We keep hearing the same thing from small machine shops and training centres: they want a six-axis industrial arm out of a catalogue to load a lathe or mill, and the big-plant arms are too heavy and too dear. I'd like us to build one, about 400 a year. It should carry 7 kg, with the load's centre up to 100 mm ahead of the tool face, and reach 912 mm from the base axis to the wrist centre. Two people have to lift it onto its pedestal, so keep it under 50 kg. Every axis should manage 200 degrees a second, the base should turn 150 degrees each way, and it should come back to a point within ±0.05 mm. Customers work through machine doors, so no moving part of the arm may be wider than 280 mm.

It bolts down with four M12 on a 160 mm square, and grippers fit the ISO 9409-1-31.5-4-M5 pattern. It runs from the cabinet we already have: six 200 V amplifiers, 750 W at most on any axis. Coolant splashes and fine chips get everywhere, so aim for IP54, with nothing hanging outside between base and forearm. Bring at least six signal lines and two 4 mm air hoses out near the wrist. If the power goes, the arm must stay where it is.

Build cost should stay under €7,000. We have our own mills, lathes, welding, assembly and paint. Within an hour's drive there are foundries of every kind, forges, plastics moulders, extruders, sheet-metal firms, printing bureaus and rubber cutters, and the usual catalogues cover the rest.

**Design reasoning**

**What the outstretched arm asks of each axis**

I split the 912 mm first. The shoulder axis stands 50 mm ahead of the base axis and 360 mm up. The upper arm is 400 mm, and the forearm 460 mm with its axis 40 mm above the elbow: 50 + 400 + √(460² + 40²) = 912. The tool face lies 100 mm beyond the wrist centre.

The worst static case is the arm held out level, with 69 N acting 100 mm ahead of the tool face. That is 1.06 m from the shoulder, or 73 N·m. My link estimates are 15 kg for the upper arm, 3.5 each for elbow and forearm and 1.5 for the wrist, which add about 78 N·m. So J2 must hold about 151 N·m. By the same sums J3 needs about 61, and J4 and J5 about 14 each with the wrist bent.

I choose strain-wave reducers, because planetary gears bring backlash that ±0.05 mm at a metre can't afford. J2 gets size 32 at 120:1 with a 750 W servo, rated 178 N·m. A size 25 drive like J3's gives 87 N·m and fails. A ratio of 160 at 4,500 rpm gives 169 degrees a second, below the 200 asked; 120 gives 225. J3 is rated 87 N·m, J4 35 and J5 16. J6's 7 N·m just holds the load 100 mm off its axis, which takes 6.9.

J1 lifts no weight but swings everything. With the load at the tool face I estimate 12 kg·m², so its 433 N·m peak gives 36 rad/s² and reaches 270 degrees a second in about 0.13 s.

Every motor has a spring-applied brake, which holds when current fails.

**Keeping the motors inside 280 mm**

The simplest elbow has its motor behind the reducer. The J3 reducer ends 98 mm from the middle plane and a braked 400 W motor is 116 mm long, so that side would reach 214 mm. With 124 on the other side the arm is 338 mm wide. Instead the motor lies across the upper arm below the elbow and drives through a 5M belt. The arm is then 248 mm wide over its covers.

J2 needs no belt. Its motor sits inside the arm's hub, reaches through the left cheek, and slides out that way. J5's motor lies across the fork, 120 mm behind the wrist axis, with a 3M belt. J6's motor is in the wrist head.

J1 and J4 are belted for another reason: the harness must pass through their centres. Their motors stand 70 and 54 mm off axis, and hollow reducers leave sleeve bores of 28 and 16 mm. All belts are 1:1. Each belted motor hangs on a slotted steel plate that moves 1 mm in to fit the belt and 2 mm out to tension it.

**Two cheeks, one of them loose**

When J1 accelerates at its peak, its torque passes through the shoulder as a tilting moment. I add a second bearing, a 120 × 136 mm thin ring, 127 mm from the reducer's rollers. It sees up to 433 / 0.127 = 3.4 kN. An arm with its reducer attached can't enter between two fixed cheeks, so the left one bolts on. It centres itself on the bearing before its five M8 are tightened; its dowels run in loose holes and only guide it. Friction alone then holds it, by about 1.3 times on my estimate, and I want that tested. A crash into J1's stop asks more: the 38 mm pin pushes back with at least 194 / 0.038 × 0.118 = 600 N·m about J1, so the cheek could slip until its dowels catch it. It needs more or larger screws. J3 and J5 have the same kind of support, on hollow steel stubs that also let the cables through.

**Housings at 400 a year**

The base needs a block of about 253 × 212 × 186 mm, some 27 kg of aluminium, most of it for the chip bin. At this cost target that rules out milling from solid. Steel dies for seven housings, most of them cored, don't pay at 400 a year either. So base, turret, cheek, upper arm, elbow, forearm and wrist head are sand cast in A356 and milled mostly where something seats. That asks for 1.3° of draft, 4 mm fillets, 2.5 mm of stock and walls from 4.5 mm in the forearm to 8 mm in the base.

Above the base, the openings for belts and cables are closed by moulded ABS covers, 3 mm thick, or 2.5 on the fork. Moulding gives a flat rim and sunk screw seats in one piece, which formed sheet doesn't. One fork cover serves both sides, which saves a mould. Flat plates and brackets are laser cut. Adapters and pulleys are turned 6061, and the stubs and tool flange are 42CrMo4 because seals run on them.

**Keeping coolant out**

Every joint has a lip seal; on J2's left side the support bearing's own seals have to do. Foam gaskets under the covers go from 2 mm to 1.3, set by steel sleeves round the screws, so a heavy hand can't crush foam or ABS. The base's two steel plates sit on solid rubber. J1's seal runs on a hardened ring, as its lip would wear a groove in bare aluminium.

**Cables that turn with the joints**

Three harnesses run inside: arm, forearm and wrist. They meet at plugs under the elbow cap and the left fork cover, so one can be changed without the others. In J1 the free length is 490 mm for 170° of turn, or 347° a metre; in J4 it is 410 mm for 180°, or 439° a metre. Those cores lie loose and greased so that each can twist by itself. At J3 the harness coils round a rib in the cover and mostly bends. Eight signal lines and two air hoses come out on top of the fork. A small board with two lithium cells keeps the encoders' turn counts.

**Running into the stops**

At full speed J1 carries ½ × 12 × 4.7² ≈ 133 J. A 15 mm S355 pin, turned from thicker bar that yields at 345 MPa, has a plastic moment of 345 × 15³ / 6 = 194 N·m, so it absorbs that by leaning 0.69 rad, about 39°, into a slot. It is then replaced. With the load's centre 100 mm ahead of the tool face it is about 150 J and 44°, and J1's spinning motor and wave generator add to that, so I want it tested. But a pin bent at its seat meets the rim of its 24.5 mm well at about 30° and the slot's end, 27 mm out, at about 43°, so first the well must be widened, and the slot lengthened or the pin thickened. J2 and J3 meet polyurethane. J4 to J6 have software limits only.

**Building and servicing it**

The J1 reducer goes into the turret and the turret onto the base. The upper arm is pushed onto the right cheek, and the left cheek and J2 motor follow. The elbow drops between the arm's two pods and gets its reducer from the right and its stub from the left. Forearm and wrist are built on the bench and screwed on from behind. The arm's harness is threaded from the base outward and the forearm's from the fork back, J1 to J5 are set with a 3 mm pin and J6 with a gauge, and the covers go on last. Only the right shoulder's goes on earlier, before the left cheek, as one of its screws is driven from inside. Belts on J3 and J5 come off under the right-hand covers.

**Check against the brief**

- Payload 7 kg, centre 100 mm ahead: met; J5 is the tightest, about 14 of 16 N·m.
- Reach: met, 912 mm.
- Mass: not shown; I estimate 45 kg of the 50 allowed. The parts must be summed, and the first arm goes on the scales.
- Speed: met; J2 is slowest at 225 degrees a second.
- Base turn: met, ±170°.
- Width: met, 248 mm over the arm covers.
- Mounting pattern, tool pattern and 750 W limit: met, with four 13.5 mm holes on 160 mm, four M5 on a 31.5 mm circle and no motor above 750 W.
- Holding without power: met by six brakes; J2's holds 3.2 × 120 = 384 N·m against 151, J3's 150 against 61 and J5's 32 against 14.
- Signals and air: met, eight lines and two hoses. The gripper's own leads still cross J5 and J6 outside.
- Nothing outside between base and forearm: met.
- Repeatability and IP54: to be tested.
- Cost: not costed; parts and hours must be priced against the €7,000 before release. Sand castings, laser-cut plates and the shared fork cover serve it; slim reducer housings made to order for J3, J5 and J6 work against it.

Some weak spots stay open. The J1 and J4 cable runs need a life test. With J4 near ±90°, the fork cover would touch the arm's hub at about +73° on J3, just before the stop bar, so only the +70° software limit protects it; the bar must be raised or the cover cut back, so that the bar acts first. A few cover lugs in the upper arm are thicker than the wall that feeds them, and need slimming or chills. I'll radiograph the first base, turret, upper-arm and wrist-head castings for shrinkage.

design.py (build123d, millimetres) builds the pieces and their assembly, and ends with product, the parts list, where each made piece names the folder of its shop programs. Its other words: bodies: what moves as one, the first standing still; joins: how the copies of a body hold; joints: a tree, each at 0 in the pose drawn; couples: gears, screws, belts and cables; order: each copy with the way it comes from, and how far; show: about six seconds of the product at work; stands: false if it is held, hung or bolted down; mounted: what a wall, door or bench holds; yearly: how many are made in a year; spec: the ratings, loads, sizes and flows of such a product; drives: what moves each axis; tools: tool points with their payload; unit: two parts of one bought reducer or screw; harnesses: wires and cables with their ends, holds and runs, cut to length. Part 1 of 5:

FILE: design.py
"""Six-axis industrial arm: 7 kg payload, 912 mm reach to the wrist centre.

Each link is drawn in its own frame: x forward, y to the robot's left, z up at the controller's zero.
Belts and reducers lie on the right side, the harness on the left.
"""
from collections import namedtuple
from functools import cache
from itertools import accumulate, pairwise
from math import atan2, cos, degrees, hypot, pi, radians, sin, sqrt, tan

from build123d import *


UP, DOWN = Vector(0, 0, 1), Vector(0, 0, -1)
FRONT, BACK = Vector(1, 0, 0), Vector(-1, 0, 0)
LEFT, RIGHT = Vector(0, 1, 0), Vector(0, -1, 0)
STANDING = (Align.CENTER, Align.CENTER, Align.MIN)

# ---------------------------------------------------------------- axes and pose
SHOULDER_X, SHOULDER_Z = 50, 360
ARM_LENGTH, ELBOW_OFFSET, FOREARM_LENGTH, FLANGE_X = 400, 40, 460, 100
POSE_J2, POSE_J3 = -18.5, 4.5

ON_BASE = Location()
ON_ARM = Pos(SHOULDER_X, 0, SHOULDER_Z) * Rot(0, POSE_J2, 0)
ON_ELBOW = ON_ARM * Pos(0, 0, ARM_LENGTH) * Rot(0, POSE_J3, 0)
ON_WRIST = ON_ELBOW * Pos(FOREARM_LENGTH, 0, ELBOW_OFFSET)

# ---------------------------------------------------------------- shop sizes
DRAFT = 1.3
LEAN = tan(radians(DRAFT))
STOCK, CAST_FILLET, LEAD_IN, POCKET_R = 2.5, 4, 0.5, 10.5
SLIP, PLAY = 0.04, 0.1  # off a spigot's diameter; between the running parts of a bought unit
CLOSE, GROUND = 0.02, 0.01  # off a spigot that centres a wave generator: turned (g6), and on a bought unit (h6)
PRESS, FLOAT, LOOSE = 0.015, 0.5, 0.4  # on a bearing's journal (m5); beside a floating ring; off a spigot that must not locate
GASKET, SEAM = 2, 1.3  # cellular rubber under the ABS covers, free and squeezed: about 0.15 N a mm of rim
PLATE_GASKET, PLATE_SEAM = 1.5, 1.2  # solid rubber under the steel plates, whose screws stand 42 apart at most
PITCH = {3: 0.5, 4: 0.7, 5: 0.8, 6: 1, 8: 1.25, 10: 1.5}
CLEAR = {3: 3.4, 4: 4.5, 5: 5.5, 6: 6.6, 8: 9, 10: 11, 12: 13.5}
CAP, BUTTON = "ISO4762", "ISO7380"
HEADS = {CAP: {3: (5.5, 3, 2.5), 4: (7, 4, 3), 5: (8.5, 5, 4), 6: (10, 6, 5), 8: (13, 8, 6), 10: (16, 10, 8)},  # across, high, key
         BUTTON: {3: (5.7, 1.65, 2), 4: (7.6, 2.2, 2.5), 5: (9.5, 2.75, 3), 6: (10.5, 3.3, 4)}}
KEYS = {8: (3, 1.2), 14: (5, 2), 19: (6, 2.5)}  # DIN 6885, by shaft: width, height above the shaft

# ---------------------------------------------------------------- bought drives
# Frames, pilots, bolt circles and shaft diameters are the standard ones; the short shouldered shafts and the threads in the brakes are to order
# Each encoder is 35 across, in a round cap. The sockets stand outside it, with their mouths that far from the axis; J6 has flying leads
Servo = namedtuple("Servo", "watts holds frame corners pilot pcd m bolts flange shaft shoulder tip end_m stator brake encoder cap mouth lug_y plug grams")
SERVO_750 = Servo(750, holds=3.2, frame=80, corners=104, pilot=70, pcd=90, m=6, bolts=4, flange=6, shaft=19, shoulder=18, tip=32, end_m=6,
                  stator=70, brake=26, encoder=22, cap=50, mouth=29, lug_y=None, plug="Mini-Fit 2x3", grams=2900)
SERVO_400 = Servo(400, holds=1.5, frame=60, corners=80, pilot=50, pcd=70, m=5, bolts=4, flange=7, shaft=14, shoulder=18, tip=30, end_m=5,
                  stator=68, brake=26, encoder=22, cap=40, mouth=26, lug_y=None, plug="Micro-Fit 2x3", grams=1500)
SERVO_200 = SERVO_400._replace(watts=200, shoulder=15, tip=25, stator=46, lug_y=25, grams=1100)
SERVO_100 = Servo(100, holds=0.32, frame=40, corners=54, pilot=30, pcd=46, m=4, bolts=2, flange=5, shaft=8, shoulder=12, tip=20, end_m=3,
                  stator=50, brake=22, encoder=18, cap=38, mouth=25, lug_y=None, plug="Micro-Fit 2x3", grams=560)
SERVO_100_SHORT = SERVO_100._replace(shoulder=8, tip=16, mouth=21.5, plug=None)  # holds the J6 wave generator under the teeth
MOTOR_PILOT_H, SHAFT_STEP, SOCKET_WALL, END_SHIELD, END_THREAD, HAT_BRIM = 2.5, 3, 1, 10, 12, 5
LEAD_GLAND = (4, 7, 13)  # where the flying leads leave the cap, within a corner of the motor's square
MOTOR_CLIP = (-21, 21)  # a thread in the back of the 750 W motor
ENCODER_PLUG = "JST GH 7"
PLUGS = {"Mini-Fit 2x3": (9, 14, 9.8), "Micro-Fit 2x3": (6, 10.1, 7.1), ENCODER_PLUG: (3, 10.2, 4.4)}  # socket: deep, wide, high

# A strain-wave unit stands on its hub's face; its flange lies between front and back.
# Its size is its cup's diameter in tenths of an inch; pin_r places the dowel in its hub; cam is the wave generator's width; a pilot_h under 0 is a recess.
# J3, J5 and J6 are standard gear sets in slim housings to order, as elbow and wrist have no room for a wide flange
# J3 and J6 have cups of the full length. J5 has a short cup, to fit the fork, and the lower ratings of one
Cup = namedtuple("Cup", "size ratio hub hub_pcd hub_n hub_m hub_t pin_r body step flange front back pcd n m pilot pilot_h cup cam oring grams")
J2_GEAR = Cup(32, 120, hub=80, hub_pcd=55, hub_n=8, hub_m=10, hub_t=20, pin_r=33, body=113, step=3, flange=138, front=27, back=45,
              pcd=125, n=12, m=6, pilot=90, pilot_h=5, cup=81.3, cam=17, oring=(100, 2), grams=3200)
J3_GEAR = Cup(25, 100, hub=60, hub_pcd=40, hub_n=8, hub_m=8, hub_t=14, pin_r=24, body=80, step=3, flange=100, front=19, back=48,
              pcd=91, n=12, m=4, pilot=67, pilot_h=-2, cup=63.5, cam=10, oring=(74, 1.5), grams=1700)
J5_GEAR = Cup(17, 100, hub=38, hub_pcd=27, hub_n=6, hub_m=5, hub_t=8, pin_r=14.5, body=50, step=2, flange=62, front=16, back=22,
              pcd=56, n=8, m=3, pilot=None, pilot_h=0, cup=43.2, cam=5, oring=(47, 1), grams=270)
J6_GEAR = Cup(14, 50, hub=38, hub_pcd=32, hub_n=8, hub_m=3, hub_t=8, pin_r=14.5, body=57, step=2, flange=60, front=24, back=30,
              pcd=52, n=8, m=3, pilot=38, pilot_h=2, cup=35.6, cam=5, oring=(39, 1), grams=440)
Hollow = namedtuple("Hollow", "size ratio hub hub_pcd hub_n hub_m hub_t pin_r flange front back pcd n m cup shaft bore tail sleeve_end sleeve_bore sleeve_pcd oring grams")
J1_GEAR = Hollow(32, 100, hub=110, hub_pcd=98, hub_n=16, hub_m=5, hub_t=14, pin_r=49, flange=142, front=16, back=32,
                 pcd=131, n=12, m=5, cup=81.3, shaft=45, bore=36, tail=28, sleeve_end=54, sleeve_bore=28, sleeve_pcd=45, oring=(116, 2), grams=3500)
J4_GEAR = Hollow(20, 80, hub=70, hub_pcd=61, hub_n=16, hub_m=3, hub_t=11, pin_r=30.5, flange=90, front=16, back=30,
                 pcd=82, n=12, m=3, cup=50.8, shaft=30, bore=21, tail=20, sleeve_end=29, sleeve_bore=16, sleeve_pcd=31, oring=(72, 1.5), grams=1100)
LARGE_PIN, SMALL_PIN, CHEEK_PIN = (6, 10), (4, 8), (6, 16)  # ISO 2338
DIAMOND_W, DIAMOND_LAND = 5, 1  # the large hubs' dowels are diamond pins: across the relief, and the width of each land
Stage = namedtuple("Stage", "pitch teeth width length")  # 1:1 HTD belt stages
J1_BELT, J3_BELT = Stage(5, 40, 12, 340), Stage(5, 25, 10, 465)
J4_BELT, J5_BELT = Stage(3, 44, 8, 240), Stage(3, 30, 6, 330)
BELT_SLACK, BELT_TAKE_UP = 1, 2  # a motor's travel from its nominal place: in to fit the belt, out to tension it
Tooth = namedtuple("Tooth", "pitch_line depth root_r flank tip_r back")  # HTD groove; the pitch line and the belt's back stand over the tips
TOOTH = {5: Tooth(0.57, 2.2, 1.6, 6, 0.5, 1.6), 3: Tooth(0.38, 1.3, 1.05, 14, 0.25, 1.2)}  # the 3M root is 0.1 rounder, for a 2 mm cutter
PULLEY_FLANGE, BELT_ROOM, PULLEY_WEB, WASHER_T = 1, 1.5, 3, 1.5
J2_BEARING, J3_BEARING, J5_BEARING = (120, 136, 8), (70, 90, 10), (50, 62, 6)  # bore, outside, width
# The J3 and J5 input shafts have a bearing on each side of the wave generator, and a wave washer, given as fitted.
# A belt pull of 190 N puts 260 N on J3's outer one: 20,000 h at 4,500 rpm.
INPUT_BEARING, J3_HUB_BEARING, J3_PRELOAD, CAM_WASHER = (17, 30, 7), (10, 22, 6), (18, 21.8, 0.8), (5.3, 15, 1.2)
J5_CAP_BEARING, J5_HUB_BEARING, J5_PRELOAD = (12, 21, 5), (8, 16, 5), (12, 15.8, 0.6)  # this washer also holds the wave generator's thrust
# J2's cam floats on an Oldham coupling, which allows 0.05 off centre; the four fits from circular spline to shaft add up to 0.03.
OLDHAM_D, OLDHAM_T, OLDHAM_DOG, OLDHAM_FLOAT = 44, 4, (3.5, 6), 0.3
J1_TRACK, TRACK_PRESS, TRACK_LEAD = (120, 128, 6), 0.08, (0.7, 2)  # the J1 seal's wear ring; its lead-in, deep and long
BORE_CLIP, CLIP_LUG = (25.4, 31.4, 1.2), 4.8  # DIN 472 30 x 1.2 in its groove
J1_SEAL, J2_SEAL, J2_INPUT_SEAL, J4_SEAL, J6_SEAL = (128, 142, 5), (138, 148, 5), (22, 35, 5), (90, 96, 4), (40, 46, 3)
J3_SEAL, J5_SEAL = (60, 70, 4), (50, 58, 4)
BODY_ORINGS = {J3_GEAR: (77, 1.5), J5_GEAR: (48, 1)}  # round a reducer's body, in its pilot
BODY_ORING_Z, J3_HUB_ORING, NOSE_ORING = 12.5, (56, 1), (60, 1.5)

# ---------------------------------------------------------------- where the drives sit in their links
J1_DRIVE = Plane((0, 0, 176), FRONT, UP)
J1_MOTOR = Plane((-70, 0, 126), LEFT, UP)
J2_DRIVE = Plane((0, -88, 0), FRONT, LEFT)
J2_OUTPUT = Plane(J2_DRIVE.origin + (SHOULDER_X, 0, SHOULDER_Z), UP, LEFT)
J2_MOTOR = Plane((0, -22, 0), FRONT, RIGHT)
J3_OUTPUT = Plane((0, -50, 0), UP, RIGHT)
J3_MOTOR = Plane((-39, -85, 234.5), DOWN, RIGHT)
J3_DRIVE = Plane(J3_OUTPUT.origin + UP * ARM_LENGTH, (-J3_MOTOR.origin.X, 0, ARM_LENGTH - J3_MOTOR.origin.Z), RIGHT)  # the belt passes between its screws
J4_DRIVE = Plane((41, 0, ELBOW_OFFSET), UP, FRONT)
J4_OUTPUT = Plane((J4_DRIVE.origin.X - FOREARM_LENGTH, 0, 0), UP, FRONT)
J4_MOTOR = Plane((2, 0, -14), LEFT, FRONT)
J5_DRIVE = Plane((0, -30, 0), FRONT, RIGHT)
J5_MOTOR = Plane((-120, -47, 0), BACK, RIGHT)
J6_DRIVE = Plane((89, 0, 0), LEFT, BACK)
J6_MOTOR = Plane((51, 0, 0), LEFT, FRONT)

# ---------------------------------------------------------------- base
DRUM_D, BASE_H, BASE_WALL, BAND_D, BAND_H = 208, 180, 8, 210, 9
FOOT, FOOT_H, FOOT_CORNER, ANCHOR_PITCH = 200, 18, 9, 160
SCALLOP_R, SCALLOP_TOP_R, SCALLOP_H = 16, 8, 150
PAD_LENGTH, PAD_H, PAD_Y, PAD_HOLES, PAD_HOLE_Z = 62, 22, 106, 32, 10
BOX_X, BOX_W, BOX_Z, BOX_R, BOX_WALL = -143, 140, (18, 182), 10, 7
BOX_BOSS, BOX_BOSS_D = (-112, 68), 24
MARK_R, MARK_W, MARK_H = 111, 14, 12  # zero-mark lug
FLOOR_Z, HATCH_D, HATCH_LID_D, HATCH_DEPTH = 17, 176, 196, 6.5  # bottom opening
TAIL_X, TAIL_W, HATCH_LEDGE = -112, 86, 10  # its bay for the J1 motor
WINDOW_W, WINDOW_Z, FRAME_T = 110, (29, 170), 11  # rear opening
J1_WEB_HOLE, J1_PILOT_TOP, J1_SPIGOT_TOP, POST_D = 76, 181, 186, 13
BASE_LUG_R, BASE_LUG_H = 5, 12  # inside the drum, for the cable clip and the earth stud
BASE_DOWELS = [(88, -60, 0), (-88, 60, 0)]
PLATE_T, PANEL_T = 2.5, 3  # bottom plate and connector plate
HATCH_SCREWS, TAIL_SCREWS, PANEL_SCREWS, PANEL_EDGE = 15, ((-115.5, 46.5), (-117, 15.5)), (4, 5), 5.5
SOCKET_Z = {"Power socket": 51, "Signal socket": 149}  # rectangular housings, size 10B, with room for hoods and levers
SOCKET_FLANGE, SOCKET_HOLES, SOCKET_CUT, SOCKET_HOOD, SOCKET_IN = (93, 43, 4), (83, 32), (65, 35), (73, 40, 18), 7
SOCKET_M = 4  # the fixing screws of a size 10B housing
LEVER_T, LEVER_REACH, LEVER_Z = 1.2, 38, (9, 18)
BOARD, BOARD_HOLES, BOARD_AT, STANDOFF_H = (80, 44, 1.6), (72, 36), (-12, 100), 8
CELL_X, CELL_Y, CELL_RIVETS = -3.5, 8.9, (23.2, -6)  # two AA holders on the board
BASE_AIR = [(46, 83), (46, 102)]

# ---------------------------------------------------------------- sculpted links
# A row: place along the link, the two edges in side view, half width, and depth and width of the rounded corners.
TURRET = ((181, -104, 104, 104, 104, 104), (225, -99, 103, 106, (97, 92), (99, 94)), (265, -88, 104, 109, (80, 62), (80, 62)),
          (310, -65, 114, 111, (57, 40), (54, 40)), (345, -44, 127, 112, (42, 29), (38, 32)), (372, -30, 127, 112, 28, 32))
TURRET_R, TURRET_GAP, TURRET_SPLIT, TURRET_WALL, CHEEK_WALL = 78, 50, 80, 6, 8
SADDLE, SADDLE_R = ((-126, 220), (20, 263), (146, 177)), 96
LUG_ANGLE, LUG_Z, LUG_ROOT_R = 18, (185, 202), 12  # strikes the J1 stop
LUG_PLAN, LUG_BACKING = ((92, 40), (109, 11.5), (123, 11.5)), 88  # radius and half width; the wall is thickened behind it
CUP_D, TURRET_RIBS, TURRET_FLOOR_HOLE = 128, (-8, 48), 60
LEDGE_Z, LEDGE_GAP, JOINT_WALL, CABLE_WINDOW, CABLE_WINDOW_D = 224, 0.5, 19, (0, 243), 26  # support cheek's seat
CHEEK_BOLTS, CHEEK_DOWELS = [(-51, 238), (-36, 246), (23, 254), (38, 248), (54, 238)], [(-27, 235), (27, 235)]
CHEEK_SEAT_D = 15  # levels the cast pad under each of those screws
TURRET_NOTCHES = [(-59, 212, 190), (-56, 295, 176), (-28, 358, 155)]  # x, z, the way it opens
TURRET_FRONT_NOTCH = (91, 280, -21)

ARM = ((35, -80, 68, 47, 7, 7), (72, -80, 44, 47, 9, 9), (120, -82, 25, 47, 10, 10), (148, -84, 18, 47, 12, 10),
       (164, -85, 15, 52, 26, 15), (176, -86, 13, 68, 38, 31), (184, -86, 12, 95, 40, 55), (196, -85, 11, 117, 38, 60),
       (222, -82, 10, 124, 26, 36), (270, -78, 15, 124, 24, 30), (310, -73, 27, 124, 24, 30), (355, -66, 45, 124, 24, 30))
GROOVE = ((82, 43, 70, 18, 13, 16), (105, 23, 51, 25, 13, 23), (130, 11, 38, 28, 13, 26), (190, 0, 28, 29, 13, 27),
          (235, 0, 26, 40, 12, 30), (290, 6, 38, 49, 15, 30))
HUB_R, HUB_W, HUB_EDGE, POD_R = 79, 47, 6, 58
ARM_GAP, CROTCH_Z, ARM_SPLIT, ARM_WALL = 55, 272, 95, 6
BLISTER, BLISTER_R = (-37, 40, 184), 40  # the round swelling under each pod
ARM_NOTCHES = [(36, 355, -20), (12, 290, -16), (1, 228, -4), (-4, 201, -21), (-60, 192, 255), (-69, 274, 172), (-62, 322, 171), (-54, 370, 171)]
ARM_GATE = (-86.4, 0, 180)  # where the runner is milled off
STRIKE_PADS = [((37, -26, 88), 205, 60, 13), ((-83, 0, 130), 4, 100, 11)]  # behind the faces that meet the J2 buffers: place, way in, across, thick
HUB_BORE, HUB_RING_Y, HUB_SHOULDER_Y = 112, -8, 52
J2_ADAPTER_RIM, J3_CAP_RIM, J3_CAM_Z, J3_BEARING_Z, J3_COLLAR = 16, 3, 39, 43.2, 20
J5_CAP_D, J5_CAP_RIM, J5_CAP_LIP = 63, 3.5, 1
J2_CARRIER_T, J2_CARRIER_D, J2_CARRIER_ORING = 2, 80, (77, 1.5)  # its flange, and a spigot that the wave generator can follow
J2_CARRIER_FLATS = 82  # like the motor's: both slide out of the hub past the harness
J2_SEAL_Z, J2_ORING_Z = 3, 6  # from the J2 motor's face

ELBOW = ((-98, -42, 58, 38, (12, 34), (12, 34)), (-93, -48, 70, 46, (16, 42), (16, 42)), (-76, -51, 83, 50, (18, 48), (18, 48)),
         (-38, -52, 90, 51, (18, 49), (18, 49)), (0, -53, 91, 52, (18, 50), (18, 50)), (26, -50, 91, 52, (20, 50), (20, 50)),
         (45, -34, 91, 52, (32, 50), (32, 50)), (58, -15, 91, 51, 49, 49), (73, -11, 91, 51, 49, 49))
ELBOW_SPLIT, ELBOW_NOSE, ELBOW_W, ELBOW_WALL, ELBOW_ROOM_X = -38, 68, 52, 5, 36
ELBOW_NOTCHES = [(-22, 45, 90), (-22, -45, -90), (56, 42, 70), (56, -42, -70)]  # z, y, the way it opens
ELBOW_PAD, CHIN_PLUG = (32, 54, 95, 14), (48, 16, -17)
FEED_RIB_W, FEED_RIB_FLANK = 20, 45  # feeds the J3 pad from the heavy front wall, at the pad's full thickness
EAR, EAR_R, EAR_REACH, EAR_ANGLE, EAR_BORE = (79, 12), 11, 20, 188, 101  # reaches past the J4 seam, for the setting pin

FOREARM = ((-396, -49, 49, 49, 47, 47), (-226, -44, 44, 44, 42, 42), (-212, -44, 44, 47, 39, 41), (-201, -45, 45, 62, 24, 26),
           (-183, -45, 45, 70, 15, 16), (-90, -41, 41, 70, 14, 16))
FOREARM_END, FORK_R, FORK_GAP, FORK_CROTCH, FORK_CROTCH_R, FORK_SPLIT, FOREARM_WALL = -391, 37, 39, -72, 24, 54, 4.5
FOREARM_BORE, FOREARM_ROOT = 68, (78, -305)  # its wall is thick as far as the J3 stops strike it: bore and end
OUTLET_X, OUTLET_Z, OUTLET_PITCH, OUTLET_WALL = -160, 42.5, 23, 5  # the user's socket and air, on top of the fork
FORK_NOTCHES = [(-200, 18, 175), (-200, -18, 185)]
DIMPLE_X, DIMPLE_D = -46, 17
CROWN_REAR, CROWN_R, CROWN_H, CROWN_SLOPE = (-180, 27), 23, 5, 35  # the raised panel along the fork covers

HEAD = ((-51, -21, 21, 21, 10, 10), (-44, -30, 30, 32, 10, 10), (-30, -34, 34, 37, 8, 8), (12, -35, 35, 37, 8, 8),
        (28, -35, 35, 37, 15, 15), (42, -34, 34, 34, 29, 29), (52, -33, 33, 33, 31, 31))
HEAD_COLLAR = ((30, 41), (37, 48), (37, 59), (36, 60), (36, 70), (33.5, 76))  # the round front of the head: radius and x
HEAD_W, HEAD_NOSE, HEAD_WALL, HEAD_ROOM_Y, HEAD_ROOM_X = 37, 72, 4.5, 29, 36
HEAD_NECK, HEAD_NECK_R = 42, 5.5  # milled with the pilot, for the J6 motor to pass
NOSE_RING_H, NOSE_SPIGOT, SEAL_CAP_H = 26, (63, 6.5), 5
TOOL_D, TOOL_PCD, TOOL_RECESS, TOOL_RECESS_H, TOOL_PIN, TOOL_SKIRT = 40, 31.5, 20, 6, 5, 1.5  # ISO 9409-1-31.5-4-M5

# A stub is screwed to the elbow or the wrist head, over an opening for the driver, and runs in a seal and a bearing in the left cheek.
# foot and cheek are measured from the link's middle
Stub = namedtuple("Stub", "bearing seal oring foot cheek bore opening pcd screw")
J3_STUB = Stub(J3_BEARING, seal=(70, 80, 5), oring=(66, 1.5), foot=50, cheek=ARM_GAP, bore=50, opening=54, pcd=60, screw=25)
J5_STUB = Stub(J5_BEARING, seal=J5_SEAL, oring=(47, 1), foot=35.5, cheek=FORK_GAP, bore=32, opening=36, pcd=42, screw=20)
STUB_LIP, STUB_RIM, STUB_THREAD = 2, 2, 6
STUB_FLOOR, STUB_FLOOR_HOLE, LEAD_WINDOW_X = (21.5, 23), 10, -11  # the J6 leads come into the J5 stub from behind, over its floor
LEAD_TIE = (-7, 5, 3)  # holes in that floor: x, half pitch and diameter

COVER_WALL, FORK_COVER_WALL, COVER_SEAT, DIMPLE_SEAT = 3, 2.5, 2.7, 12.7
LIMITER = {3: (3.3, 4.4), 4: (4.3, 5.6)}  # steel sleeves in the covers take the screws' load and set the gaskets' squeeze: bore, outside
# A round rib stands in the left arm cover and reaches to the stub; it keeps the harness's coil on the J3 axis
COIL_GUIDE, COIL_GUIDE_WALL, COIL_GUIDE_ARC, COIL_GUIDE_TIP = 17, 1.2, 280, 77
INSERT_D, INSERT_H, INNER_GRIP = 5, 5, 25  # the shoulder cover's screw from inside
BUFFER_D, BUFFER_H, FRONT_BUFFER_H, BUFFER_M, BUFFER_STUD = 40, 20, 30, 8, 10  # J2 stops, struck end on: 100 and 150 J at half their height
# The J3 stops: a polyurethane bar on each edge of the crotch meets the forearm, at +74 and -192, and takes the 33 J of a run at full speed
# in 9 mm, with 10 kN
BUMPER, BUMPER_PLATE, BUMPER_HOLES, BUMPER_BOSS = (16, 52, 18), (16, 72, 3), 62, (18, 74, 13)
STOP_SEAT, STOP_SHANK, STOP_ROOT_R = (22, 26), (15, 38), 3  # diameter, length
J1_STOP_R, STOP_Z, STOP_SLOT, STOP_SLOT_Z, STOP_BOSS_D = 118, 164, (26, 54), 170, 39
# Mastering: a 3 mm setting pin passes a reamed hole in each of the two links, with J1 at -LUG_ANGLE, J2 and J3 at their zero angles, and J4 and J5 at 0;
# on J6 a gauge joins the tool's pin hole to a hole in the seal cap
ZERO_PIN, ZERO_DEPTH, J1_ZERO_R, J2_ZERO, J2_ZERO_ANGLE = 3, 5, 107.5, (-27, 64, 321), -70
J3_ZERO, J3_ZERO_ANGLE, J5_ZERO = (-36, 71, 358), -180, (-33, FORK_SPLIT - SEAM, -20)
BRACKET_T, BRACKET_W, BRACKET_FOOT, BRACKET_HOLES, BRACKET_REACH, BRACKET_TONGUE = 1.5, 20, 4, 12, 10, 13
BRACKET_NECK, BRACKET_WAIST, BRACKET_WAIST_Z = 10, 6, (-10, -4)
LINK_Y, LINK_DEPTH, LINK_H, LINK_CORNER, LINK_WINDOW = (-36, 24), 20, 64, 27, (26, 20)  # the bracket for the elbow's plugs
LINK_PLUGS = {"user": (34, 5), "power": (45, 7), "signal": (56, 8)}  # height, and poles in a row
LINK_PLUG_Y, LINK_AIR, MICRO_FIT = 7, ((25, -27), (41, -18)), (3, 1.3, 7.3)  # its cut-outs: pitch, more in width, height
BULKHEAD_IN, NUT_H, SLEEVE_EDGE, KEY_LENGTH = 9, 3, 0.7, 10
SLEEVE_PILOT_H, SLEEVE_PLAY = 4, 0.1  # the spigot that centres a cable sleeve in its reducer's output
EARTH_LUG_T, LOCK_WASHER = 0.8, (4.3, 8, 0.5)  # ring lug and DIN 6798 washer
CLIP_W, CLIP_T, CLIP_ARM = 10, 2, 7  # P-clips: band and rubber pad as one solid


# ---------------------------------------------------------------- frames, screws and machined features
def facing(at, way):
    """The plane through a point that looks along a direction."""
    return Plane(at, UP if abs(Vector(way).X) > 0.99 else LEFT.cross(way) if abs(Vector(way).Y) < 0.99 else FRONT, way)


def on_axis(plane, z):
    return plane.origin + plane.z_dir * z


def circle(plane, pcd, count, z=0, start=None):
    """The points of a bolt circle; the first lies half a pitch from the plane's x."""
    turns = [radians((180 / count if start is None else start) + 360 * k / count) for k in range(count)]
    return [plane.from_local_coords((pcd / 2 * cos(t), pcd / 2 * sin(t), z)) for t in turns]


def corners(plane, size, z=0):
    return [plane.from_local_coords((i * size[0] / 2, j * size[1] / 2, z)) for i, j in ((1, 1), (-1, 1), (-1, -1), (1, -1))]


def across(places, y):
    """Side-view places as points at one y."""
    return [Vector(p[0], y, p[1]) for p in places]


PANEL = Plane((BOX_X - PANEL_T, 0, 0), LEFT, FRONT)  # the connector plate's outer face, looking in
BOARD_SEAT = Plane(PANEL.from_local_coords((*BOARD_AT, STANDOFF_H)), LEFT, FRONT)
SOCKET_SEATS = {name: Plane(PANEL.origin + UP * z, LEFT, BACK) for name, z in SOCKET_Z.items()}
ELBOW_SEAM = Plane((ELBOW_SPLIT, 0, 0), UP, BACK)
STUB_SEAT = facing((0, 0, 0), LEFT)
TOOL_FACE = Plane((FLANGE_X, 0, 0), UP, FRONT)
USER_SEAT = facing((OUTLET_X, 0, OUTLET_Z), UP)
AIR_SEATS = [facing((PANEL.origin.X, y, z), BACK) for y, z in BASE_AIR] + [facing(USER_SEAT.origin + way * OUTLET_PITCH, UP) for way in (RIGHT, LEFT)]
HUBS = {"J1": (J1_GEAR, J1_DRIVE), "J2": (J2_GEAR, J2_OUTPUT), "J3": (J3_GEAR, J3_OUTPUT),
        "J4": (J4_GEAR, J4_DRIVE), "J5": (J5_GEAR, J5_DRIVE), "J6": (J6_GEAR, J6_DRIVE)}


def motor_bracket(seat, servo):
    """Where a cable bracket sits on the back of a motor's brake."""
    return Plane(seat.from_local_coords((0, servo.lug_y, -servo.stator - servo.brake)), seat.y_dir, -seat.z_dir)


def stub_levels(stub):
    """Where a stub's seal ends, where its bearing starts and ends, and its top."""
    return list(accumulate((stub.cheek + STUB_LIP + stub.seal[2], FLOAT, stub.bearing[2], STUB_RIM)))


# Cable brackets, clips (seat and bundle), earth studs and stops
TURRET_BRACKET = Plane((CABLE_WINDOW[0] - 19, TURRET_GAP + CHEEK_WALL, CABLE_WINDOW[1]), FRONT, LEFT)
LINK_BRACKET = motor_bracket(J4_MOTOR, SERVO_200)
AIR_SEATS += [facing(LINK_BRACKET.from_local_coords((*p, -LINK_DEPTH)), FRONT) for p in LINK_AIR]
HUB_CLIP = J2_MOTOR.from_local_coords((*MOTOR_CLIP, -SERVO_750.stator - SERVO_750.brake))
STUB_CLIP = circle(STUB_SEAT, J3_STUB.pcd + 1, 1, stub_levels(J3_STUB)[-1], 30)[0]
CLIPS = {"Base clip": (Plane((26, 74, 70), RIGHT, DOWN), 13),
         "Cheek clip": (Plane((-27, HUB_CLIP.Y, 272), BACK, LEFT), 13), "Hub clip": (Plane(HUB_CLIP, (-1, 0, 1), LEFT), 13),
         "Waist clip": (Plane((-66, 58, 222), FRONT, LEFT), 11), "Arm clip": (Plane((-54, ARM_SPLIT - SEAM, 340), FRONT, LEFT), 11),
         "Stub clip": (Plane(STUB_CLIP, (-STUB_CLIP.X, 0, -STUB_CLIP.Z), LEFT), 11),
         "Elbow clip": (Plane((-10, 33.5, 61), RIGHT.rotate(Axis.X, 30), BACK), 11),
         "Fork clip": (Plane((-186, 16, -29), UP, LEFT), 10), "Wrist clip": (Plane((-84, 46, 28), DOWN, LEFT), 5)}
BASE_EARTH, TURRET_EARTH = Plane((44, 66, 70), RIGHT, DOWN), Plane((34, TURRET_GAP + CHEEK_WALL, 270), BACK, LEFT)  # x: the way of the wire
ELBOW_EARTH, FOREARM_EARTH = Plane((-20, -31, 63), LEFT, BACK), Plane((-160, 40, -30), UP, LEFT)
EARTHS = {"Base": (ON_BASE, BASE_EARTH), "Turret": (ON_BASE, TURRET_EARTH), "Elbow": (ON_ELBOW, ELBOW_EARTH), "Forearm": (ON_WRIST, FOREARM_EARTH)}
J1_STOP = facing(Vector(-J1_STOP_R, 0, STOP_Z).rotate(Axis.Z, LUG_ANGLE), UP)
J2_STOP, J2_BUFFER = facing((73, -26, 243), UP.rotate(Axis.Y, 25)), facing((-62, 0, 243.5), UP.rotate(Axis.Y, -7))
J3_STOPS = [facing((10, 0, 263), FRONT.rotate(Axis.Y, -16)), facing((-69, 0, 274.5), UP.rotate(Axis.Y, -10))]

# A set of screws: grip is the length between the head and the mouth of the thread; way is where the driver comes from.
Screws = namedtuple("Screws", "standard m length grip body frame way spots")


def hub_screws(gear, seat, length, grip, body, frame):
    return Screws(CAP, gear.hub_m, length, grip, body, frame, -seat.z_dir, circle(seat, gear.hub_pcd, gear.hub_n, -grip))


def flange_screws(gear, seat, length, body, frame, before=0, behind=0, side=-1):
    """Through a reducer's flange and what lies before and behind it; side 1 puts the heads on the input side."""
    z = gear.back + behind if side > 0 else gear.front - before
    return Screws(CAP, gear.m, length, gear.back - gear.front + before + behind, body, frame, seat.z_dir * side, circle(seat, gear.pcd, gear.n, z))


def motor_screws(servo, seat, length, body, frame, between=0):
    return Screws(CAP, servo.m, length, servo.flange + between, body, frame, -seat.z_dir, circle(seat, servo.pcd, servo.bolts, -servo.flange, 45))


def end_screw(servo, seat, body, frame):
    """Draws a pulley or a wave generator against the shaft's shoulder, which is the seat."""
    grip = WASHER_T + 0.5
    return Screws(BUTTON, servo.end_m, 10 if servo.end_m < 6 else 12, grip, body, frame, seat.z_dir, [on_axis(seat, servo.tip - servo.shoulder + grip)])


def hollow_pulley_screws(gear, seat, body, frame):
    return Screws(CAP, 3, 8, PULLEY_WEB, body, frame, -seat.z_dir, circle(seat, (gear.shaft + gear.bore) / 2, 4, -gear.tail - PULLEY_WEB))


def sleeve_screws(gear, seat, body, frame):
    return Screws(BUTTON, 3, 6, 2.5, body, frame, seat.z_dir, circle(seat, gear.sleeve_pcd, 3, gear.back + 2.5))


def stub_screws(stub, body, frame):
    grip = stub.screw - STUB_THREAD
    return Screws(CAP, 3, stub.screw, grip, body, frame, LEFT, circle(STUB_SEAT, stub.pcd, 6, stub.foot + grip, 0))


def cover_screws(m, notches, split_y, way, body, frame):
    return Screws(CAP, m, 12 if m > 3 else 10, COVER_SEAT + SEAM, body, frame, way, across(notches, way.Y * (split_y + COVER_SEAT)))


def bracket_screws(seat, body, frame):
    return Screws(BUTTON, 3, 6, BRACKET_T, body, frame, seat.z_dir, circle(seat, BRACKET_HOLES, 2, BRACKET_T))


def bumper_screws(seat):
    return Screws(BUTTON, 4, 10, BUMPER_PLATE[2], "upper arm", ON_ARM, seat.z_dir, circle(seat, BUMPER_HOLES, 2, BUMPER_PLATE[2]))


def zero_plug(spot, body, frame):
    """Closes the hole for the setting pin."""
    return Screws(BUTTON, 4, 5, 0, body, frame, LEFT, [Vector(spot)])


def earth_screw(link):
    (frame, seat), grip = EARTHS[link], EARTH_LUG_T + LOCK_WASHER[2]
    return Screws(CAP, 4, 8, grip, link.lower(), frame, seat.z_dir, [on_axis(seat, grip)])


def clip_screw(name, body, frame):
    return Screws(BUTTON, 4, 8, CLIP_T, body, frame, CLIPS[name][0].z_dir, [on_axis(CLIPS[name][0], CLIP_T)])


J1_PULLEY, J3_PULLEY = J1_MOTOR.offset(SERVO_750.shoulder), J3_MOTOR.offset(SERVO_400.shoulder)
J4_PULLEY, J5_PULLEY = J4_MOTOR.offset(SERVO_200.shoulder), J5_MOTOR.offset(SERVO_100.shoulder)
J3_PULLEY_Z, J5_PULLEY_Z = J3_DRIVE.origin.Y - J3_PULLEY.origin.Y, J5_DRIVE.origin.Y - J5_PULLEY.origin.Y
J2_CAM_Z = J2_MOTOR.origin.Y - J2_DRIVE.origin.Y - SERVO_750.shoulder  # the wave generators' shoulders
J6_CAM_Z = J6_DRIVE.origin.X - J6_MOTOR.origin.X - SERVO_100_SHORT.shoulder
J3_CAM_END = J3_CAM_Z - SERVO_400.tip + SERVO_400.shoulder
J3_HUB_BEARING_Z, J5_HUB_BEARING_Z = J3_GEAR.hub_t - J3_HUB_BEARING[2], J5_GEAR.hub_t - J5_HUB_BEARING[2]
J3_KEYS = [J3_CAM_Z - 6, J3_PULLEY_Z + 6]
HATCH_SCREW_Z = HATCH_DEPTH - PLATE_SEAM - PLATE_T
HATCH_SPOTS = [*(p for p in circle(Plane.XY, HATCH_D + HATCH_LEDGE, HATCH_SCREWS, HATCH_SCREW_Z, 0) if p.X > -HATCH_D / 2),
               *(Vector(x, side * y, HATCH_SCREW_Z) for x, y in TAIL_SCREWS for side in (1, -1))]
PANEL_SPAN = ((BOX_W + WINDOW_W) / 2, BOX_Z[1] - BOX_Z[0] - 2 * PANEL_EDGE)
PANEL_SPOTS = [(PANEL_SPAN[0] * (i / (PANEL_SCREWS[0] - 1) - 0.5), BOX_Z[0] + PANEL_EDGE + PANEL_SPAN[1] * j / (PANEL_SCREWS[1] - 1))
               for i in range(PANEL_SCREWS[0]) for j in range(PANEL_SCREWS[1]) if i in (0, PANEL_SCREWS[0] - 1) or j in (0, PANEL_SCREWS[1] - 1)]

# Screws in metal are set with threadlocker, which also seals the threads that pass a wall; it is not listed as a join
# The faces and screw holes of seal cap and tool flange get anaerobic flange sealant
# Earth screws go in dry, and those of the ABS covers have a nylon patch, as threadlocker cracks ABS.
# Hub screws are 12.9, drawn to 210 MPa under the head; at a friction of 0.15 they hold 1.6 times the peak torque or more, and a dowel backs them.
# The support cheek holds by friction alone; its screws are drawn to 25 N m.
SCREWS = {
    "J1 hub screw": hub_screws(J1_GEAR, J1_DRIVE, 20, 10, "base", ON_BASE),
    "J1 flange screw": flange_screws(J1_GEAR, J1_DRIVE, 25, "turret", ON_BASE),
    "J1 sleeve screw": sleeve_screws(J1_GEAR, J1_DRIVE, "turret", ON_BASE),
    "J1 pulley screw": hollow_pulley_screws(J1_GEAR, J1_DRIVE, "J1 input", ON_BASE),
    "J1 motor screw": motor_screws(SERVO_750, J1_MOTOR, 12, "base", ON_BASE),
    "J1 end screw": end_screw(SERVO_750, J1_PULLEY, "J1 rotor", ON_BASE),
    "J1 plate screw": Screws(CAP, 5, 16, 6, "base", ON_BASE, DOWN, [Vector(x, y, J1_MOTOR.origin.Z) for x, y in ((-30, 53), (-30, -53), (0, -61), (0, 61))]),
    "Bottom plate screw": Screws(BUTTON, 4, 10, PLATE_T + PLATE_SEAM, "base", ON_BASE, DOWN, HATCH_SPOTS),
    "Connector plate screw": Screws(BUTTON, 4, 10, PANEL_T + PLATE_SEAM, "base", ON_BASE, BACK, [PANEL.from_local_coords(p) for p in PANEL_SPOTS]),
    "Socket screw": Screws(CAP, SOCKET_M, 8, SOCKET_FLANGE[2], "base", ON_BASE, BACK, [p for s in SOCKET_SEATS.values() for p in corners(s, SOCKET_HOLES, SOCKET_FLANGE[2])]),
    "Board screw": Screws(BUTTON, 3, 6, BOARD[2], "base", ON_BASE, FRONT, corners(BOARD_SEAT, BOARD_HOLES, BOARD[2])),
    "Base earth screw": earth_screw("Base"),
    "Base clip screw": clip_screw("Base clip", "base", ON_BASE),
    "J2 hub screw": hub_screws(J2_GEAR, J2_OUTPUT, 25, 10, "turret", ON_BASE),
    "J2 flange screw": flange_screws(J2_GEAR, J2_DRIVE, 45, "upper arm", ON_ARM, behind=J2_ADAPTER_RIM),
    "J2 motor screw": motor_screws(SERVO_750, J2_MOTOR, 16, "upper arm", ON_ARM, J2_CARRIER_T),
    "J2 cam screw": end_screw(SERVO_750, J2_MOTOR.offset(SERVO_750.shoulder), "J2 rotor", ON_ARM),
    "Cheek screw": Screws(CAP, 8, 20, CHEEK_WALL, "turret", ON_BASE, LEFT, across(CHEEK_BOLTS, TURRET_GAP + CHEEK_WALL)),
    "J2 zero plug": zero_plug(J2_ZERO, "turret", ON_BASE),
    "Turret earth screw": earth_screw("Turret"),
    "Cheek clip screw": clip_screw("Cheek clip", "turret", ON_BASE),
    "Turret bracket screw": bracket_screws(TURRET_BRACKET, "turret", ON_BASE),
    "Right shoulder screw": cover_screws(4, TURRET_NOTCHES, TURRET_SPLIT, RIGHT, "turret", ON_BASE),
    "Inner shoulder screw": Screws(CAP, 4, INNER_GRIP + INSERT_H, INNER_GRIP, "turret", ON_BASE, LEFT, across([TURRET_FRONT_NOTCH], INNER_GRIP - TURRET_SPLIT)),
    "Left shoulder screw": cover_screws(4, [*TURRET_NOTCHES, TURRET_FRONT_NOTCH], TURRET_SPLIT, LEFT, "turret", ON_BASE),
    "Hub clip screw": clip_screw("Hub clip", "upper arm", ON_ARM),
    "J3 hub screw": hub_screws(J3_GEAR, J3_OUTPUT, 16, 8, "elbow", ON_ELBOW),
    "J3 flange screw": flange_screws(J3_GEAR, J3_DRIVE, 40, "upper arm", ON_ARM, behind=J3_CAP_RIM, side=1),
    "J3 stub screw": stub_screws(J3_STUB, "elbow", ON_ELBOW),
    "J3 zero plug": zero_plug(J3_ZERO, "upper arm", ON_ARM),
    "J3 motor screw": motor_screws(SERVO_400, J3_MOTOR, 12, "upper arm", ON_ARM),
    "J3 end screw": end_screw(SERVO_400, J3_PULLEY, "J3 rotor", ON_ARM),
    "J3 input screw": end_screw(SERVO_400, J3_DRIVE.offset(J3_PULLEY_Z), "J3 input", ON_ARM),
    "J3 cam screw": Screws(BUTTON, 5, 10, CAM_WASHER[2] + FLOAT, "J3 input", ON_ARM, LEFT, [on_axis(J3_DRIVE, J3_HUB_BEARING_Z - CAM_WASHER[2])]),
    "J3 plate screw": Screws(CAP, 4, 12, 5, "upper arm", ON_ARM, RIGHT, across([(-39, 197), (-12, 276), (-52, 276)], J3_MOTOR.origin.Y - 5)),
    "Front bumper screw": bumper_screws(J3_STOPS[0]),
    "Rear bumper screw": bumper_screws(J3_STOPS[1]),
    "Waist clip screw": clip_screw("Waist clip", "upper arm", ON_ARM),
    "Arm clip screw": clip_screw("Arm clip", "upper arm", ON_ARM),
    "Stub clip screw": clip_screw("Stub clip", "elbow", ON_ELBOW),
    "Right arm screw": cover_screws(4, ARM_NOTCHES, ARM_SPLIT, RIGHT, "upper arm", ON_ARM),
    "Left arm screw": cover_screws(4, ARM_NOTCHES, ARM_SPLIT, LEFT, "upper arm", ON_ARM),
    "J4 hub screw": hub_screws(J4_GEAR, J4_DRIVE, 16, 8, "elbow", ON_ELBOW),
    "J4 flange screw": flange_screws(J4_GEAR, J4_OUTPUT, 20, "forearm", ON_WRIST),
    "J4 sleeve screw": sleeve_screws(J4_GEAR, J4_OUTPUT, "forearm", ON_WRIST),
    "J4 pulley screw": hollow_pulley_screws(J4_GEAR, J4_DRIVE, "J4 input", ON_ELBOW),
    "J4 motor screw": motor_screws(SERVO_200, J4_MOTOR, 12, "elbow", ON_ELBOW),
    "J4 end screw": end_screw(SERVO_200, J4_PULLEY, "J4 rotor", ON_ELBOW),
    "J4 plate screw": Screws(CAP, 4, 12, 5, "elbow", ON_ELBOW, BACK, [Vector(J4_MOTOR.origin.X, y, z) for y, z in ((35, -38), (39.5, 42), (-39.5, 42), (-35, -38))]),
    "Elbow bracket screw": bracket_screws(LINK_BRACKET, "elbow", ON_ELBOW),
    "Elbow clip screw": clip_screw("Elbow clip", "elbow", ON_ELBOW),
    "Elbow earth screw": earth_screw("Elbow"),
    "Leak test plug": Screws(BUTTON, 5, 8, 0, "elbow", ON_ELBOW, FRONT, [Vector(CHIN_PLUG)]),
    "Elbow cap screw": Screws(CAP, 4, 12, COVER_SEAT + SEAM, "elbow", ON_ELBOW, BACK, [ELBOW_SEAM.from_local_coords((z, y, COVER_SEAT)) for z, y, _ in ELBOW_NOTCHES]),
    "J5 hub screw": hub_screws(J5_GEAR, J5_DRIVE, 10, 4.5, "wrist", ON_WRIST),
    "J5 flange screw": flange_screws(J5_GEAR, J5_DRIVE, 16, "forearm", ON_WRIST, behind=J5_CAP_RIM, side=1),
    "J5 stub screw": stub_screws(J5_STUB, "wrist", ON_WRIST),
    "J5 zero plug": zero_plug(J5_ZERO, "forearm", ON_WRIST),
    "J5 motor screw": motor_screws(SERVO_100, J5_MOTOR, 10, "forearm", ON_WRIST),
    "J5 end screw": end_screw(SERVO_100, J5_PULLEY, "J5 rotor", ON_WRIST),
    "J5 input screw": end_screw(SERVO_100, J5_DRIVE.offset(J5_PULLEY_Z), "J5 input", ON_WRIST),
    "J5 plate screw": Screws(CAP, 4, 12, 5, "forearm", ON_WRIST, RIGHT, corners(J5_MOTOR, (28, 58), 5)),
    "Fork clip screw": clip_screw("Fork clip", "forearm", ON_WRIST),
    "Wrist clip screw": clip_screw("Wrist clip", "forearm", ON_WRIST),
    "Forearm earth screw": earth_screw("Forearm"),
    "Right fork screw": cover_screws(3, FORK_NOTCHES, FORK_SPLIT, RIGHT, "forearm", ON_WRIST),
    "Left fork screw": cover_screws(3, FORK_NOTCHES, FORK_SPLIT, LEFT, "forearm", ON_WRIST),
    "Right dimple screw": Screws(BUTTON, 4, 20, DIMPLE_SEAT + SEAM, "forearm", ON_WRIST, RIGHT, [Vector(DIMPLE_X, -FORK_SPLIT - DIMPLE_SEAT, 0)]),
    "Left dimple screw": Screws(BUTTON, 4, 20, DIMPLE_SEAT + SEAM, "forearm", ON_WRIST, LEFT, [Vector(DIMPLE_X, FORK_SPLIT + DIMPLE_SEAT, 0)]),
    "J6 flange screw": flange_screws(J6_GEAR, J6_DRIVE, 50, "wrist", ON_WRIST, before=NOSE_RING_H + SEAL_CAP_H - 3, behind=8),
    "J6 motor screw": motor_screws(SERVO_100, J6_MOTOR, 12, "wrist", ON_WRIST),
    "J6 cam screw": end_screw(SERVO_100_SHORT, J6_MOTOR.offset(SERVO_100_SHORT.shoulder), "J6 rotor", ON_WRIST),
    "Tool flange screw": Screws(CAP, 3, 12, 7, "flange", ON_WRIST, FRONT, circle(TOOL_FACE, J6_GEAR.hub_pcd, J6_GEAR.hub_n, -4)),
}
LIMITERS = {"Cover limiter": ("Right shoulder screw", "Left shoulder screw", "Right arm screw", "Left arm screw", "Elbow cap screw"),
            "Fork limiter": ("Right fork screw", "Left fork screw"), "Dimple limiter": ("Right dimple screw", "Left dimple screw")}

# What is machined. way points out of the metal, toward the cutter; at lies on the finished face, or at a seat's mouth.
# island: a spigot that stays, with a lead-in at high; corner and turn: a pocket's corner radius and angle
Flat = namedtuple("Flat", "name way at size stock island walled high corner turn", defaults=(STOCK + 3, 0, False, 0, POCKET_R, 0))
Seat = namedtuple("Seat", "name way at d depth cored fit", defaults=(False, False))  # cored: cast hollow; fit: with a lead-in
Holes = namedtuple("Holes", "name way spots kind d depth through", defaults=(False,))  # kind: drill, tap or ream
Casting = namedtuple("Casting", "skin rooms cuts")
Moulding = namedtuple("Moulding", "skin room recesses seam ribs", defaults=((),))

def tapped(name, through=None, plane=Plane.XY):
    """The threads for a set of screws: blind, or through a wall of that thickness; plane is the piece's place in the link."""
    s = SCREWS[name]
    spots = [plane.to_local_coords(p - s.way * s.grip) for p in s.spots]
    way = plane.to_local_coords(plane.origin + s.way)
    return Holes(name, way, spots, "tap", s.m, through or round(s.length - s.grip + 1.6 * PITCH[s.m], 1), bool(through))


def drilled(name, depth=None, below=0, plane=Plane.XY, flip=False):
    """The clearance holes for a set of screws, from so far below their heads; flip drills them from the other side."""
    s = SCREWS[name]
    depth = depth or s.grip
    spots = [plane.to_local_coords(p - s.way * (below + flip * depth)) for p in s.spots]
    return Holes(name, plane.to_local_coords(plane.origin + s.way * (-1 if flip else 1)), spots, "drill", CLEAR[s.m], depth, True)


def spot_faces(name, d):
    """Levels the bosses that a set of screws goes into."""
    threads = tapped(name)
    return [Seat("boss face", threads.way, p + threads.way * STOCK, d, STOCK) for p in threads.spots]


def hub_pin(gear):
    return LARGE_PIN if gear.size > 20 else SMALL_PIN


def pin_seat(joint):
    """A hub's dowel stands half in the hub and half in the link."""
    gear, seat = HUBS[joint]
    return Plane(seat.from_local_coords((gear.pin_r, 0, -hub_pin(gear)[1] / 2)), seat.x_dir, seat.z_dir)


def pin_hole(joint, through=None):
    (d, length), seat = hub_pin(HUBS[joint][0]), pin_seat(joint)
    return Holes(f"{joint} hub dowel", seat.z_dir, [on_axis(seat, length / 2)], "ream", d, through or length / 2 + 0.6, bool(through))


def zero_hole(way, spot, through=None):
    return Holes("setting pin", way, [Vector(spot)], "ream", ZERO_PIN, through or ZERO_DEPTH, bool(through))


def stub_seats(stub, axis, mouth):
    """In a cheek, from its mouth inward: the seat in which a stub's bearing floats, the seal's seat, and the lip that the seal stops on."""
    floor = stub_levels(stub)[0]
    return [Seat("stub bearing seat", LEFT, axis + LEFT * mouth, stub.bearing[1], mouth - floor, True, True),
            Seat("stub seal seat", LEFT, axis + LEFT * floor, stub.seal[1], stub.seal[2], True, True),
            Seat("way for the stub", LEFT, axis + LEFT * (stub.cheek + STUB_LIP), stub.seal[0] + 3, STUB_LIP + 1, True)]


def stub_foot(joint, stub, face, inside):
    """In the link that carries a stub: the recess for its foot and O-ring, the opening and the threads."""
    return [Seat("stub seat", LEFT, LEFT * face, stub.seal[0] + LOOSE, face - stub.foot, cored=stub.opening - 2 * STOCK),
            Seat("way for the driver", LEFT, LEFT * stub.foot, stub.opening, stub.foot - inside + 1, True), tapped(f"{joint} stub screw", stub.foot - inside)]


def spun(points, plane):
    """A solid of revolution about the plane's normal, from (radius, height) points that start and end off the axis."""
    section = Wire.make_polygon([(r, 0, z) for r, z in [(0, points[0][1]), *points, (0, points[-1][1])]])
    return plane.location * Solid.revolve(Face(section), 360, Axis.Z)


def removed(cut):
    """The metal that one machined feature takes away."""
    if isinstance(cut, Flat):
        with BuildPart() as slab:
            with BuildSketch(facing(cut.at, cut.way)):
                RectangleRounded(*cut.size, cut.corner, cut.turn) if isinstance(cut.size, tuple) else Circle(cut.size / 2)
                if cut.island:
                    Circle(cut.island / 2, mode=Mode.SUBTRACT)
            extrude(amount=cut.stock)
            if cut.high:
                r, top = cut.island / 2, facing(cut.at + cut.way * cut.high, cut.way)
                add(spun([(r + LEAD_IN, -2 * LEAD_IN), (r + LEAD_IN, LEAD_IN)], top) - spun([(r + 2 * LEAD_IN, -3 * LEAD_IN), (r - 3 * LEAD_IN, 2 * LEAD_IN)], top))
        return slab.solids()
    r = cut.d / 2
    if isinstance(cut, Seat):
        mouth = [(r + 2 * LEAD_IN, LEAD_IN), (r, -LEAD_IN)] if cut.fit else [(r, LEAD_IN)]
        return [spun([*mouth, (r, -cut.depth)], facing(cut.at, cut.way))]
    points = [(r, 0.3), (r, -cut.depth - 0.3 * cut.through)]
    if cut.kind == "tap" and not cut.through:
        core = (cut.d - PITCH[cut.d]) / 2
        points += [(core, -cut.depth), (core, -cut.depth - 1.6 * PITCH[cut.d])]
    return [spun(points, facing(p, cut.way)) for p in cut.spots]


def machine(cuts):
    """Cuts faces, then seats, then holes into the part that is being built."""
    for cut in (c for c in cuts if isinstance(c, Flat)):
        add(removed(cut), mode=Mode.SUBTRACT)
    for kind in (Seat, Holes):
        if tools := [tool for cut in cuts if isinstance(cut, kind) for tool in removed(cut)]:
            add(tools, mode=Mode.SUBTRACT)


def rod(at, way, d, length, end_d=None):
    """A cylinder, or a cone, from a point along a direction."""
    return spun([(d / 2, 0), ((end_d or d) / 2, length)], facing(at, way))


def block(x, y, z):
    """A box between two values on each axis."""
    return Solid.make_box(*(abs(b - a) for a, b in (x, y, z)), Plane((min(x), min(y), min(z))))


def drafted(x, z, w):
    """A block 2 w wide whose four sides lean in from the parting at y = 0."""
    def hexagon(u0, u1, reach):
        d = LEAN * reach
        return [(u0, 0), (u0 + d, -reach), (u1 - d, -reach), (u1, 0), (u1 - d, reach), (u0 + d, reach)]
    plan = Face(Wire.make_polygon([(u, y, z[0] - 1) for u, y in hexagon(*x, w)]))
    front = Face(Wire.make_polygon([(x[0] - 1, y, u) for u, y in hexagon(*z, w + 1)]))
    return Solid.extrude(plan, UP * (z[1] - z[0] + 2)) & Solid.extrude(front, FRONT * (x[1] - x[0] + 2))


def lug(at, way, toward, r, height, reach=20, flare=0):
    """A round-nosed boss or notch: it rises along way, runs out toward the wall, and widens by flare degrees."""
    plane = Plane(at, toward, way)
    def nose(z):
        q = r + z * tan(radians(flare))
        sides = Wire.make_polygon([(0, -q, z), (reach + q, -q, z), (reach + q, q, z), (0, q, z)], close=False)
        return plane * Wire([Edge.make_three_point_arc((0, q, z), (-q, 0, z), (0, -q, z)), *sides.edges()])
    return Solid.make_loft([nose(0), nose(height)], ruled=True) if flare else Solid.extrude(Face(nose(0)), plane.z_dir * height)


def posts(name, toward, height):
    """The bosses under a motor plate: lugs off the wall, each with a pad that is milled level."""
    threads = tapped(name)
    return [boss for p in threads.spots for boss in (lug(p - threads.way, -threads.way, toward(p), 5, height), rod(p + threads.way * STOCK, -threads.way, 9, STOCK + 2))]


def side_way(angle):
    return Vector(cos(radians(angle)), 0, sin(radians(angle)))


def rim_bosses(notches, inner, split_y, r=5.5):
    """The bosses for the screws of both side covers."""
    return [lug((x, way.Y * inner, z), way, side_way(angle), r, split_y - SEAM + STOCK - inner) for x, z, angle in notches for way in (LEFT, RIGHT)]


# ---------------------------------------------------------------- sculpted bodies
def full(row):
    """A row (s, u0, u1, w, e, h) with its corner sizes given for both sides."""
    both = lambda v: v if isinstance(v, tuple) else (v, v)
    return row if len(row) == 8 else (*row[:4], *both(row[4]), *both(row[5]))


def barrel(s, u, radius, w, e, h, way, first=0):
    """Rows that close a body with a barrel about the joint axis at (s, u); its edge is rounded e deep and h wide."""
    rows = []
    for angle in (a for a in (0, 15, 30, 42, 52, 61, 69, 76, 82) if a >= first):
        rise, half = radius * sin(radians(angle)), radius * cos(radians(angle))
        left = sqrt(1 - max((rise - radius + e) / e, 0) ** 2)
        share = e / radius + (0.9 - e / radius) * min(rise / (radius - e / 2), 1) ** 3
        rows.append((s + way * rise, u - half, u + half, w - h + h * left, share * half, h * left))
    return rows[::way]


def even(rows, count):
    """Rows at even steps, on curves that pass through the given ones and never overshoot them."""
    steps = [hypot(b[0] - a[0], max(abs(v - u) for u, v in zip(a[1:4], b[1:4]))) for a, b in pairwise(rows)]
    rates = [[(v - u) / h for u, v in zip(a, b)] for (a, b), h in zip(pairwise(rows), steps)]
    slopes = [rates[0], *([2 * p * q / (p + q) if p * q > 0 else 0 for p, q in zip(a, b)] for a, b in pairwise(rates)), rates[-1]]
    out = []
    for i in range(count):
        s, k = i * sum(steps) / (count - 1), 0
        while k < len(steps) - 1 and s > steps[k]:
            s, k = s - steps[k], k + 1
        t, h = s / steps[k], steps[k]
        out.append(tuple((1 + 2 * t) * (1 - t) ** 2 * a + t * (1 - t) ** 2 * h * p + t * t * (3 - 2 * t) * b + t * t * (t - 1) * h * q
                         for a, b, p, q in zip(rows[k], rows[k + 1], slopes[k], slopes[k + 1])))
    return out


def hollow(rows, wall, ends):
    """The rows of the room that lies one wall inside. ends: the wall left at each end; less than 0 opens it."""
    first, last, out = rows[0][0] + max(ends[0], 0), rows[-1][0] - max(ends[1], 0), []
    for row in rows:
        s = first + (row[0] - rows[0][0]) * (last - first) / (rows[-1][0] - rows[0][0])
        near = [(r, sqrt(max(wall ** 2 - (r[0] - s) ** 2, 0))) for r in rows if abs(r[0] - s) <= wall + 0.01]
        u0, u1, w = max(r[1] + d for r, d in near), min(r[2] - d for r, d in near), min(r[3] - d for r, d in near)
        here = min(rows, key=lambda r: abs(r[0] - s))
        out.append((s, u0, u1, w, *(max(c - wall, CAST_FILLET) for c in here[4:])))
    out[0], out[-1] = (rows[0][0] + ends[0], *out[0][1:]), (rows[-1][0] - ends[1], *out[-1][1:])
    return out[::10]


def outline(s, u0, u1, w, e0, e1, h0, h1):
    """One section: u0 to u1 deep and 2 w wide, with elliptic corners; both halves lean in from the parting."""
    share, k, quarters, edges = min(0.96 * (u1 - u0) / (e0 + e1), 1), 0.5523, [], []
    for u, way, e, h in ((u0, 1, e0 * share, min(h0, 0.96 * w)), (u1, -1, e1 * share, min(h1, 0.96 * w))):
        k_e, k_h = k - 0.03 * (2 * e / (u1 - u0)) ** 4, k - 0.02 * (h / w) ** 4
        rise = [(u + way * LEAN * z, z) for z in (0, w - h, w - h + k_h * h)]
        quarters.append([*rise, (u + way * (e - k_e * (e - LEAN * (w - h))), w), (u + way * e, w)])
    half = quarters[0] + quarters[1][::-1]
    for side in (1, -1):
        p = [(s, u, side * z) for u, z in half[::side]]
        edges += [Edge.make_bezier(*p[a:b]) for a, b in ((0, 2), (1, 5), (4, 6), (5, 9), (8, 10))]
    return Wire(edges)
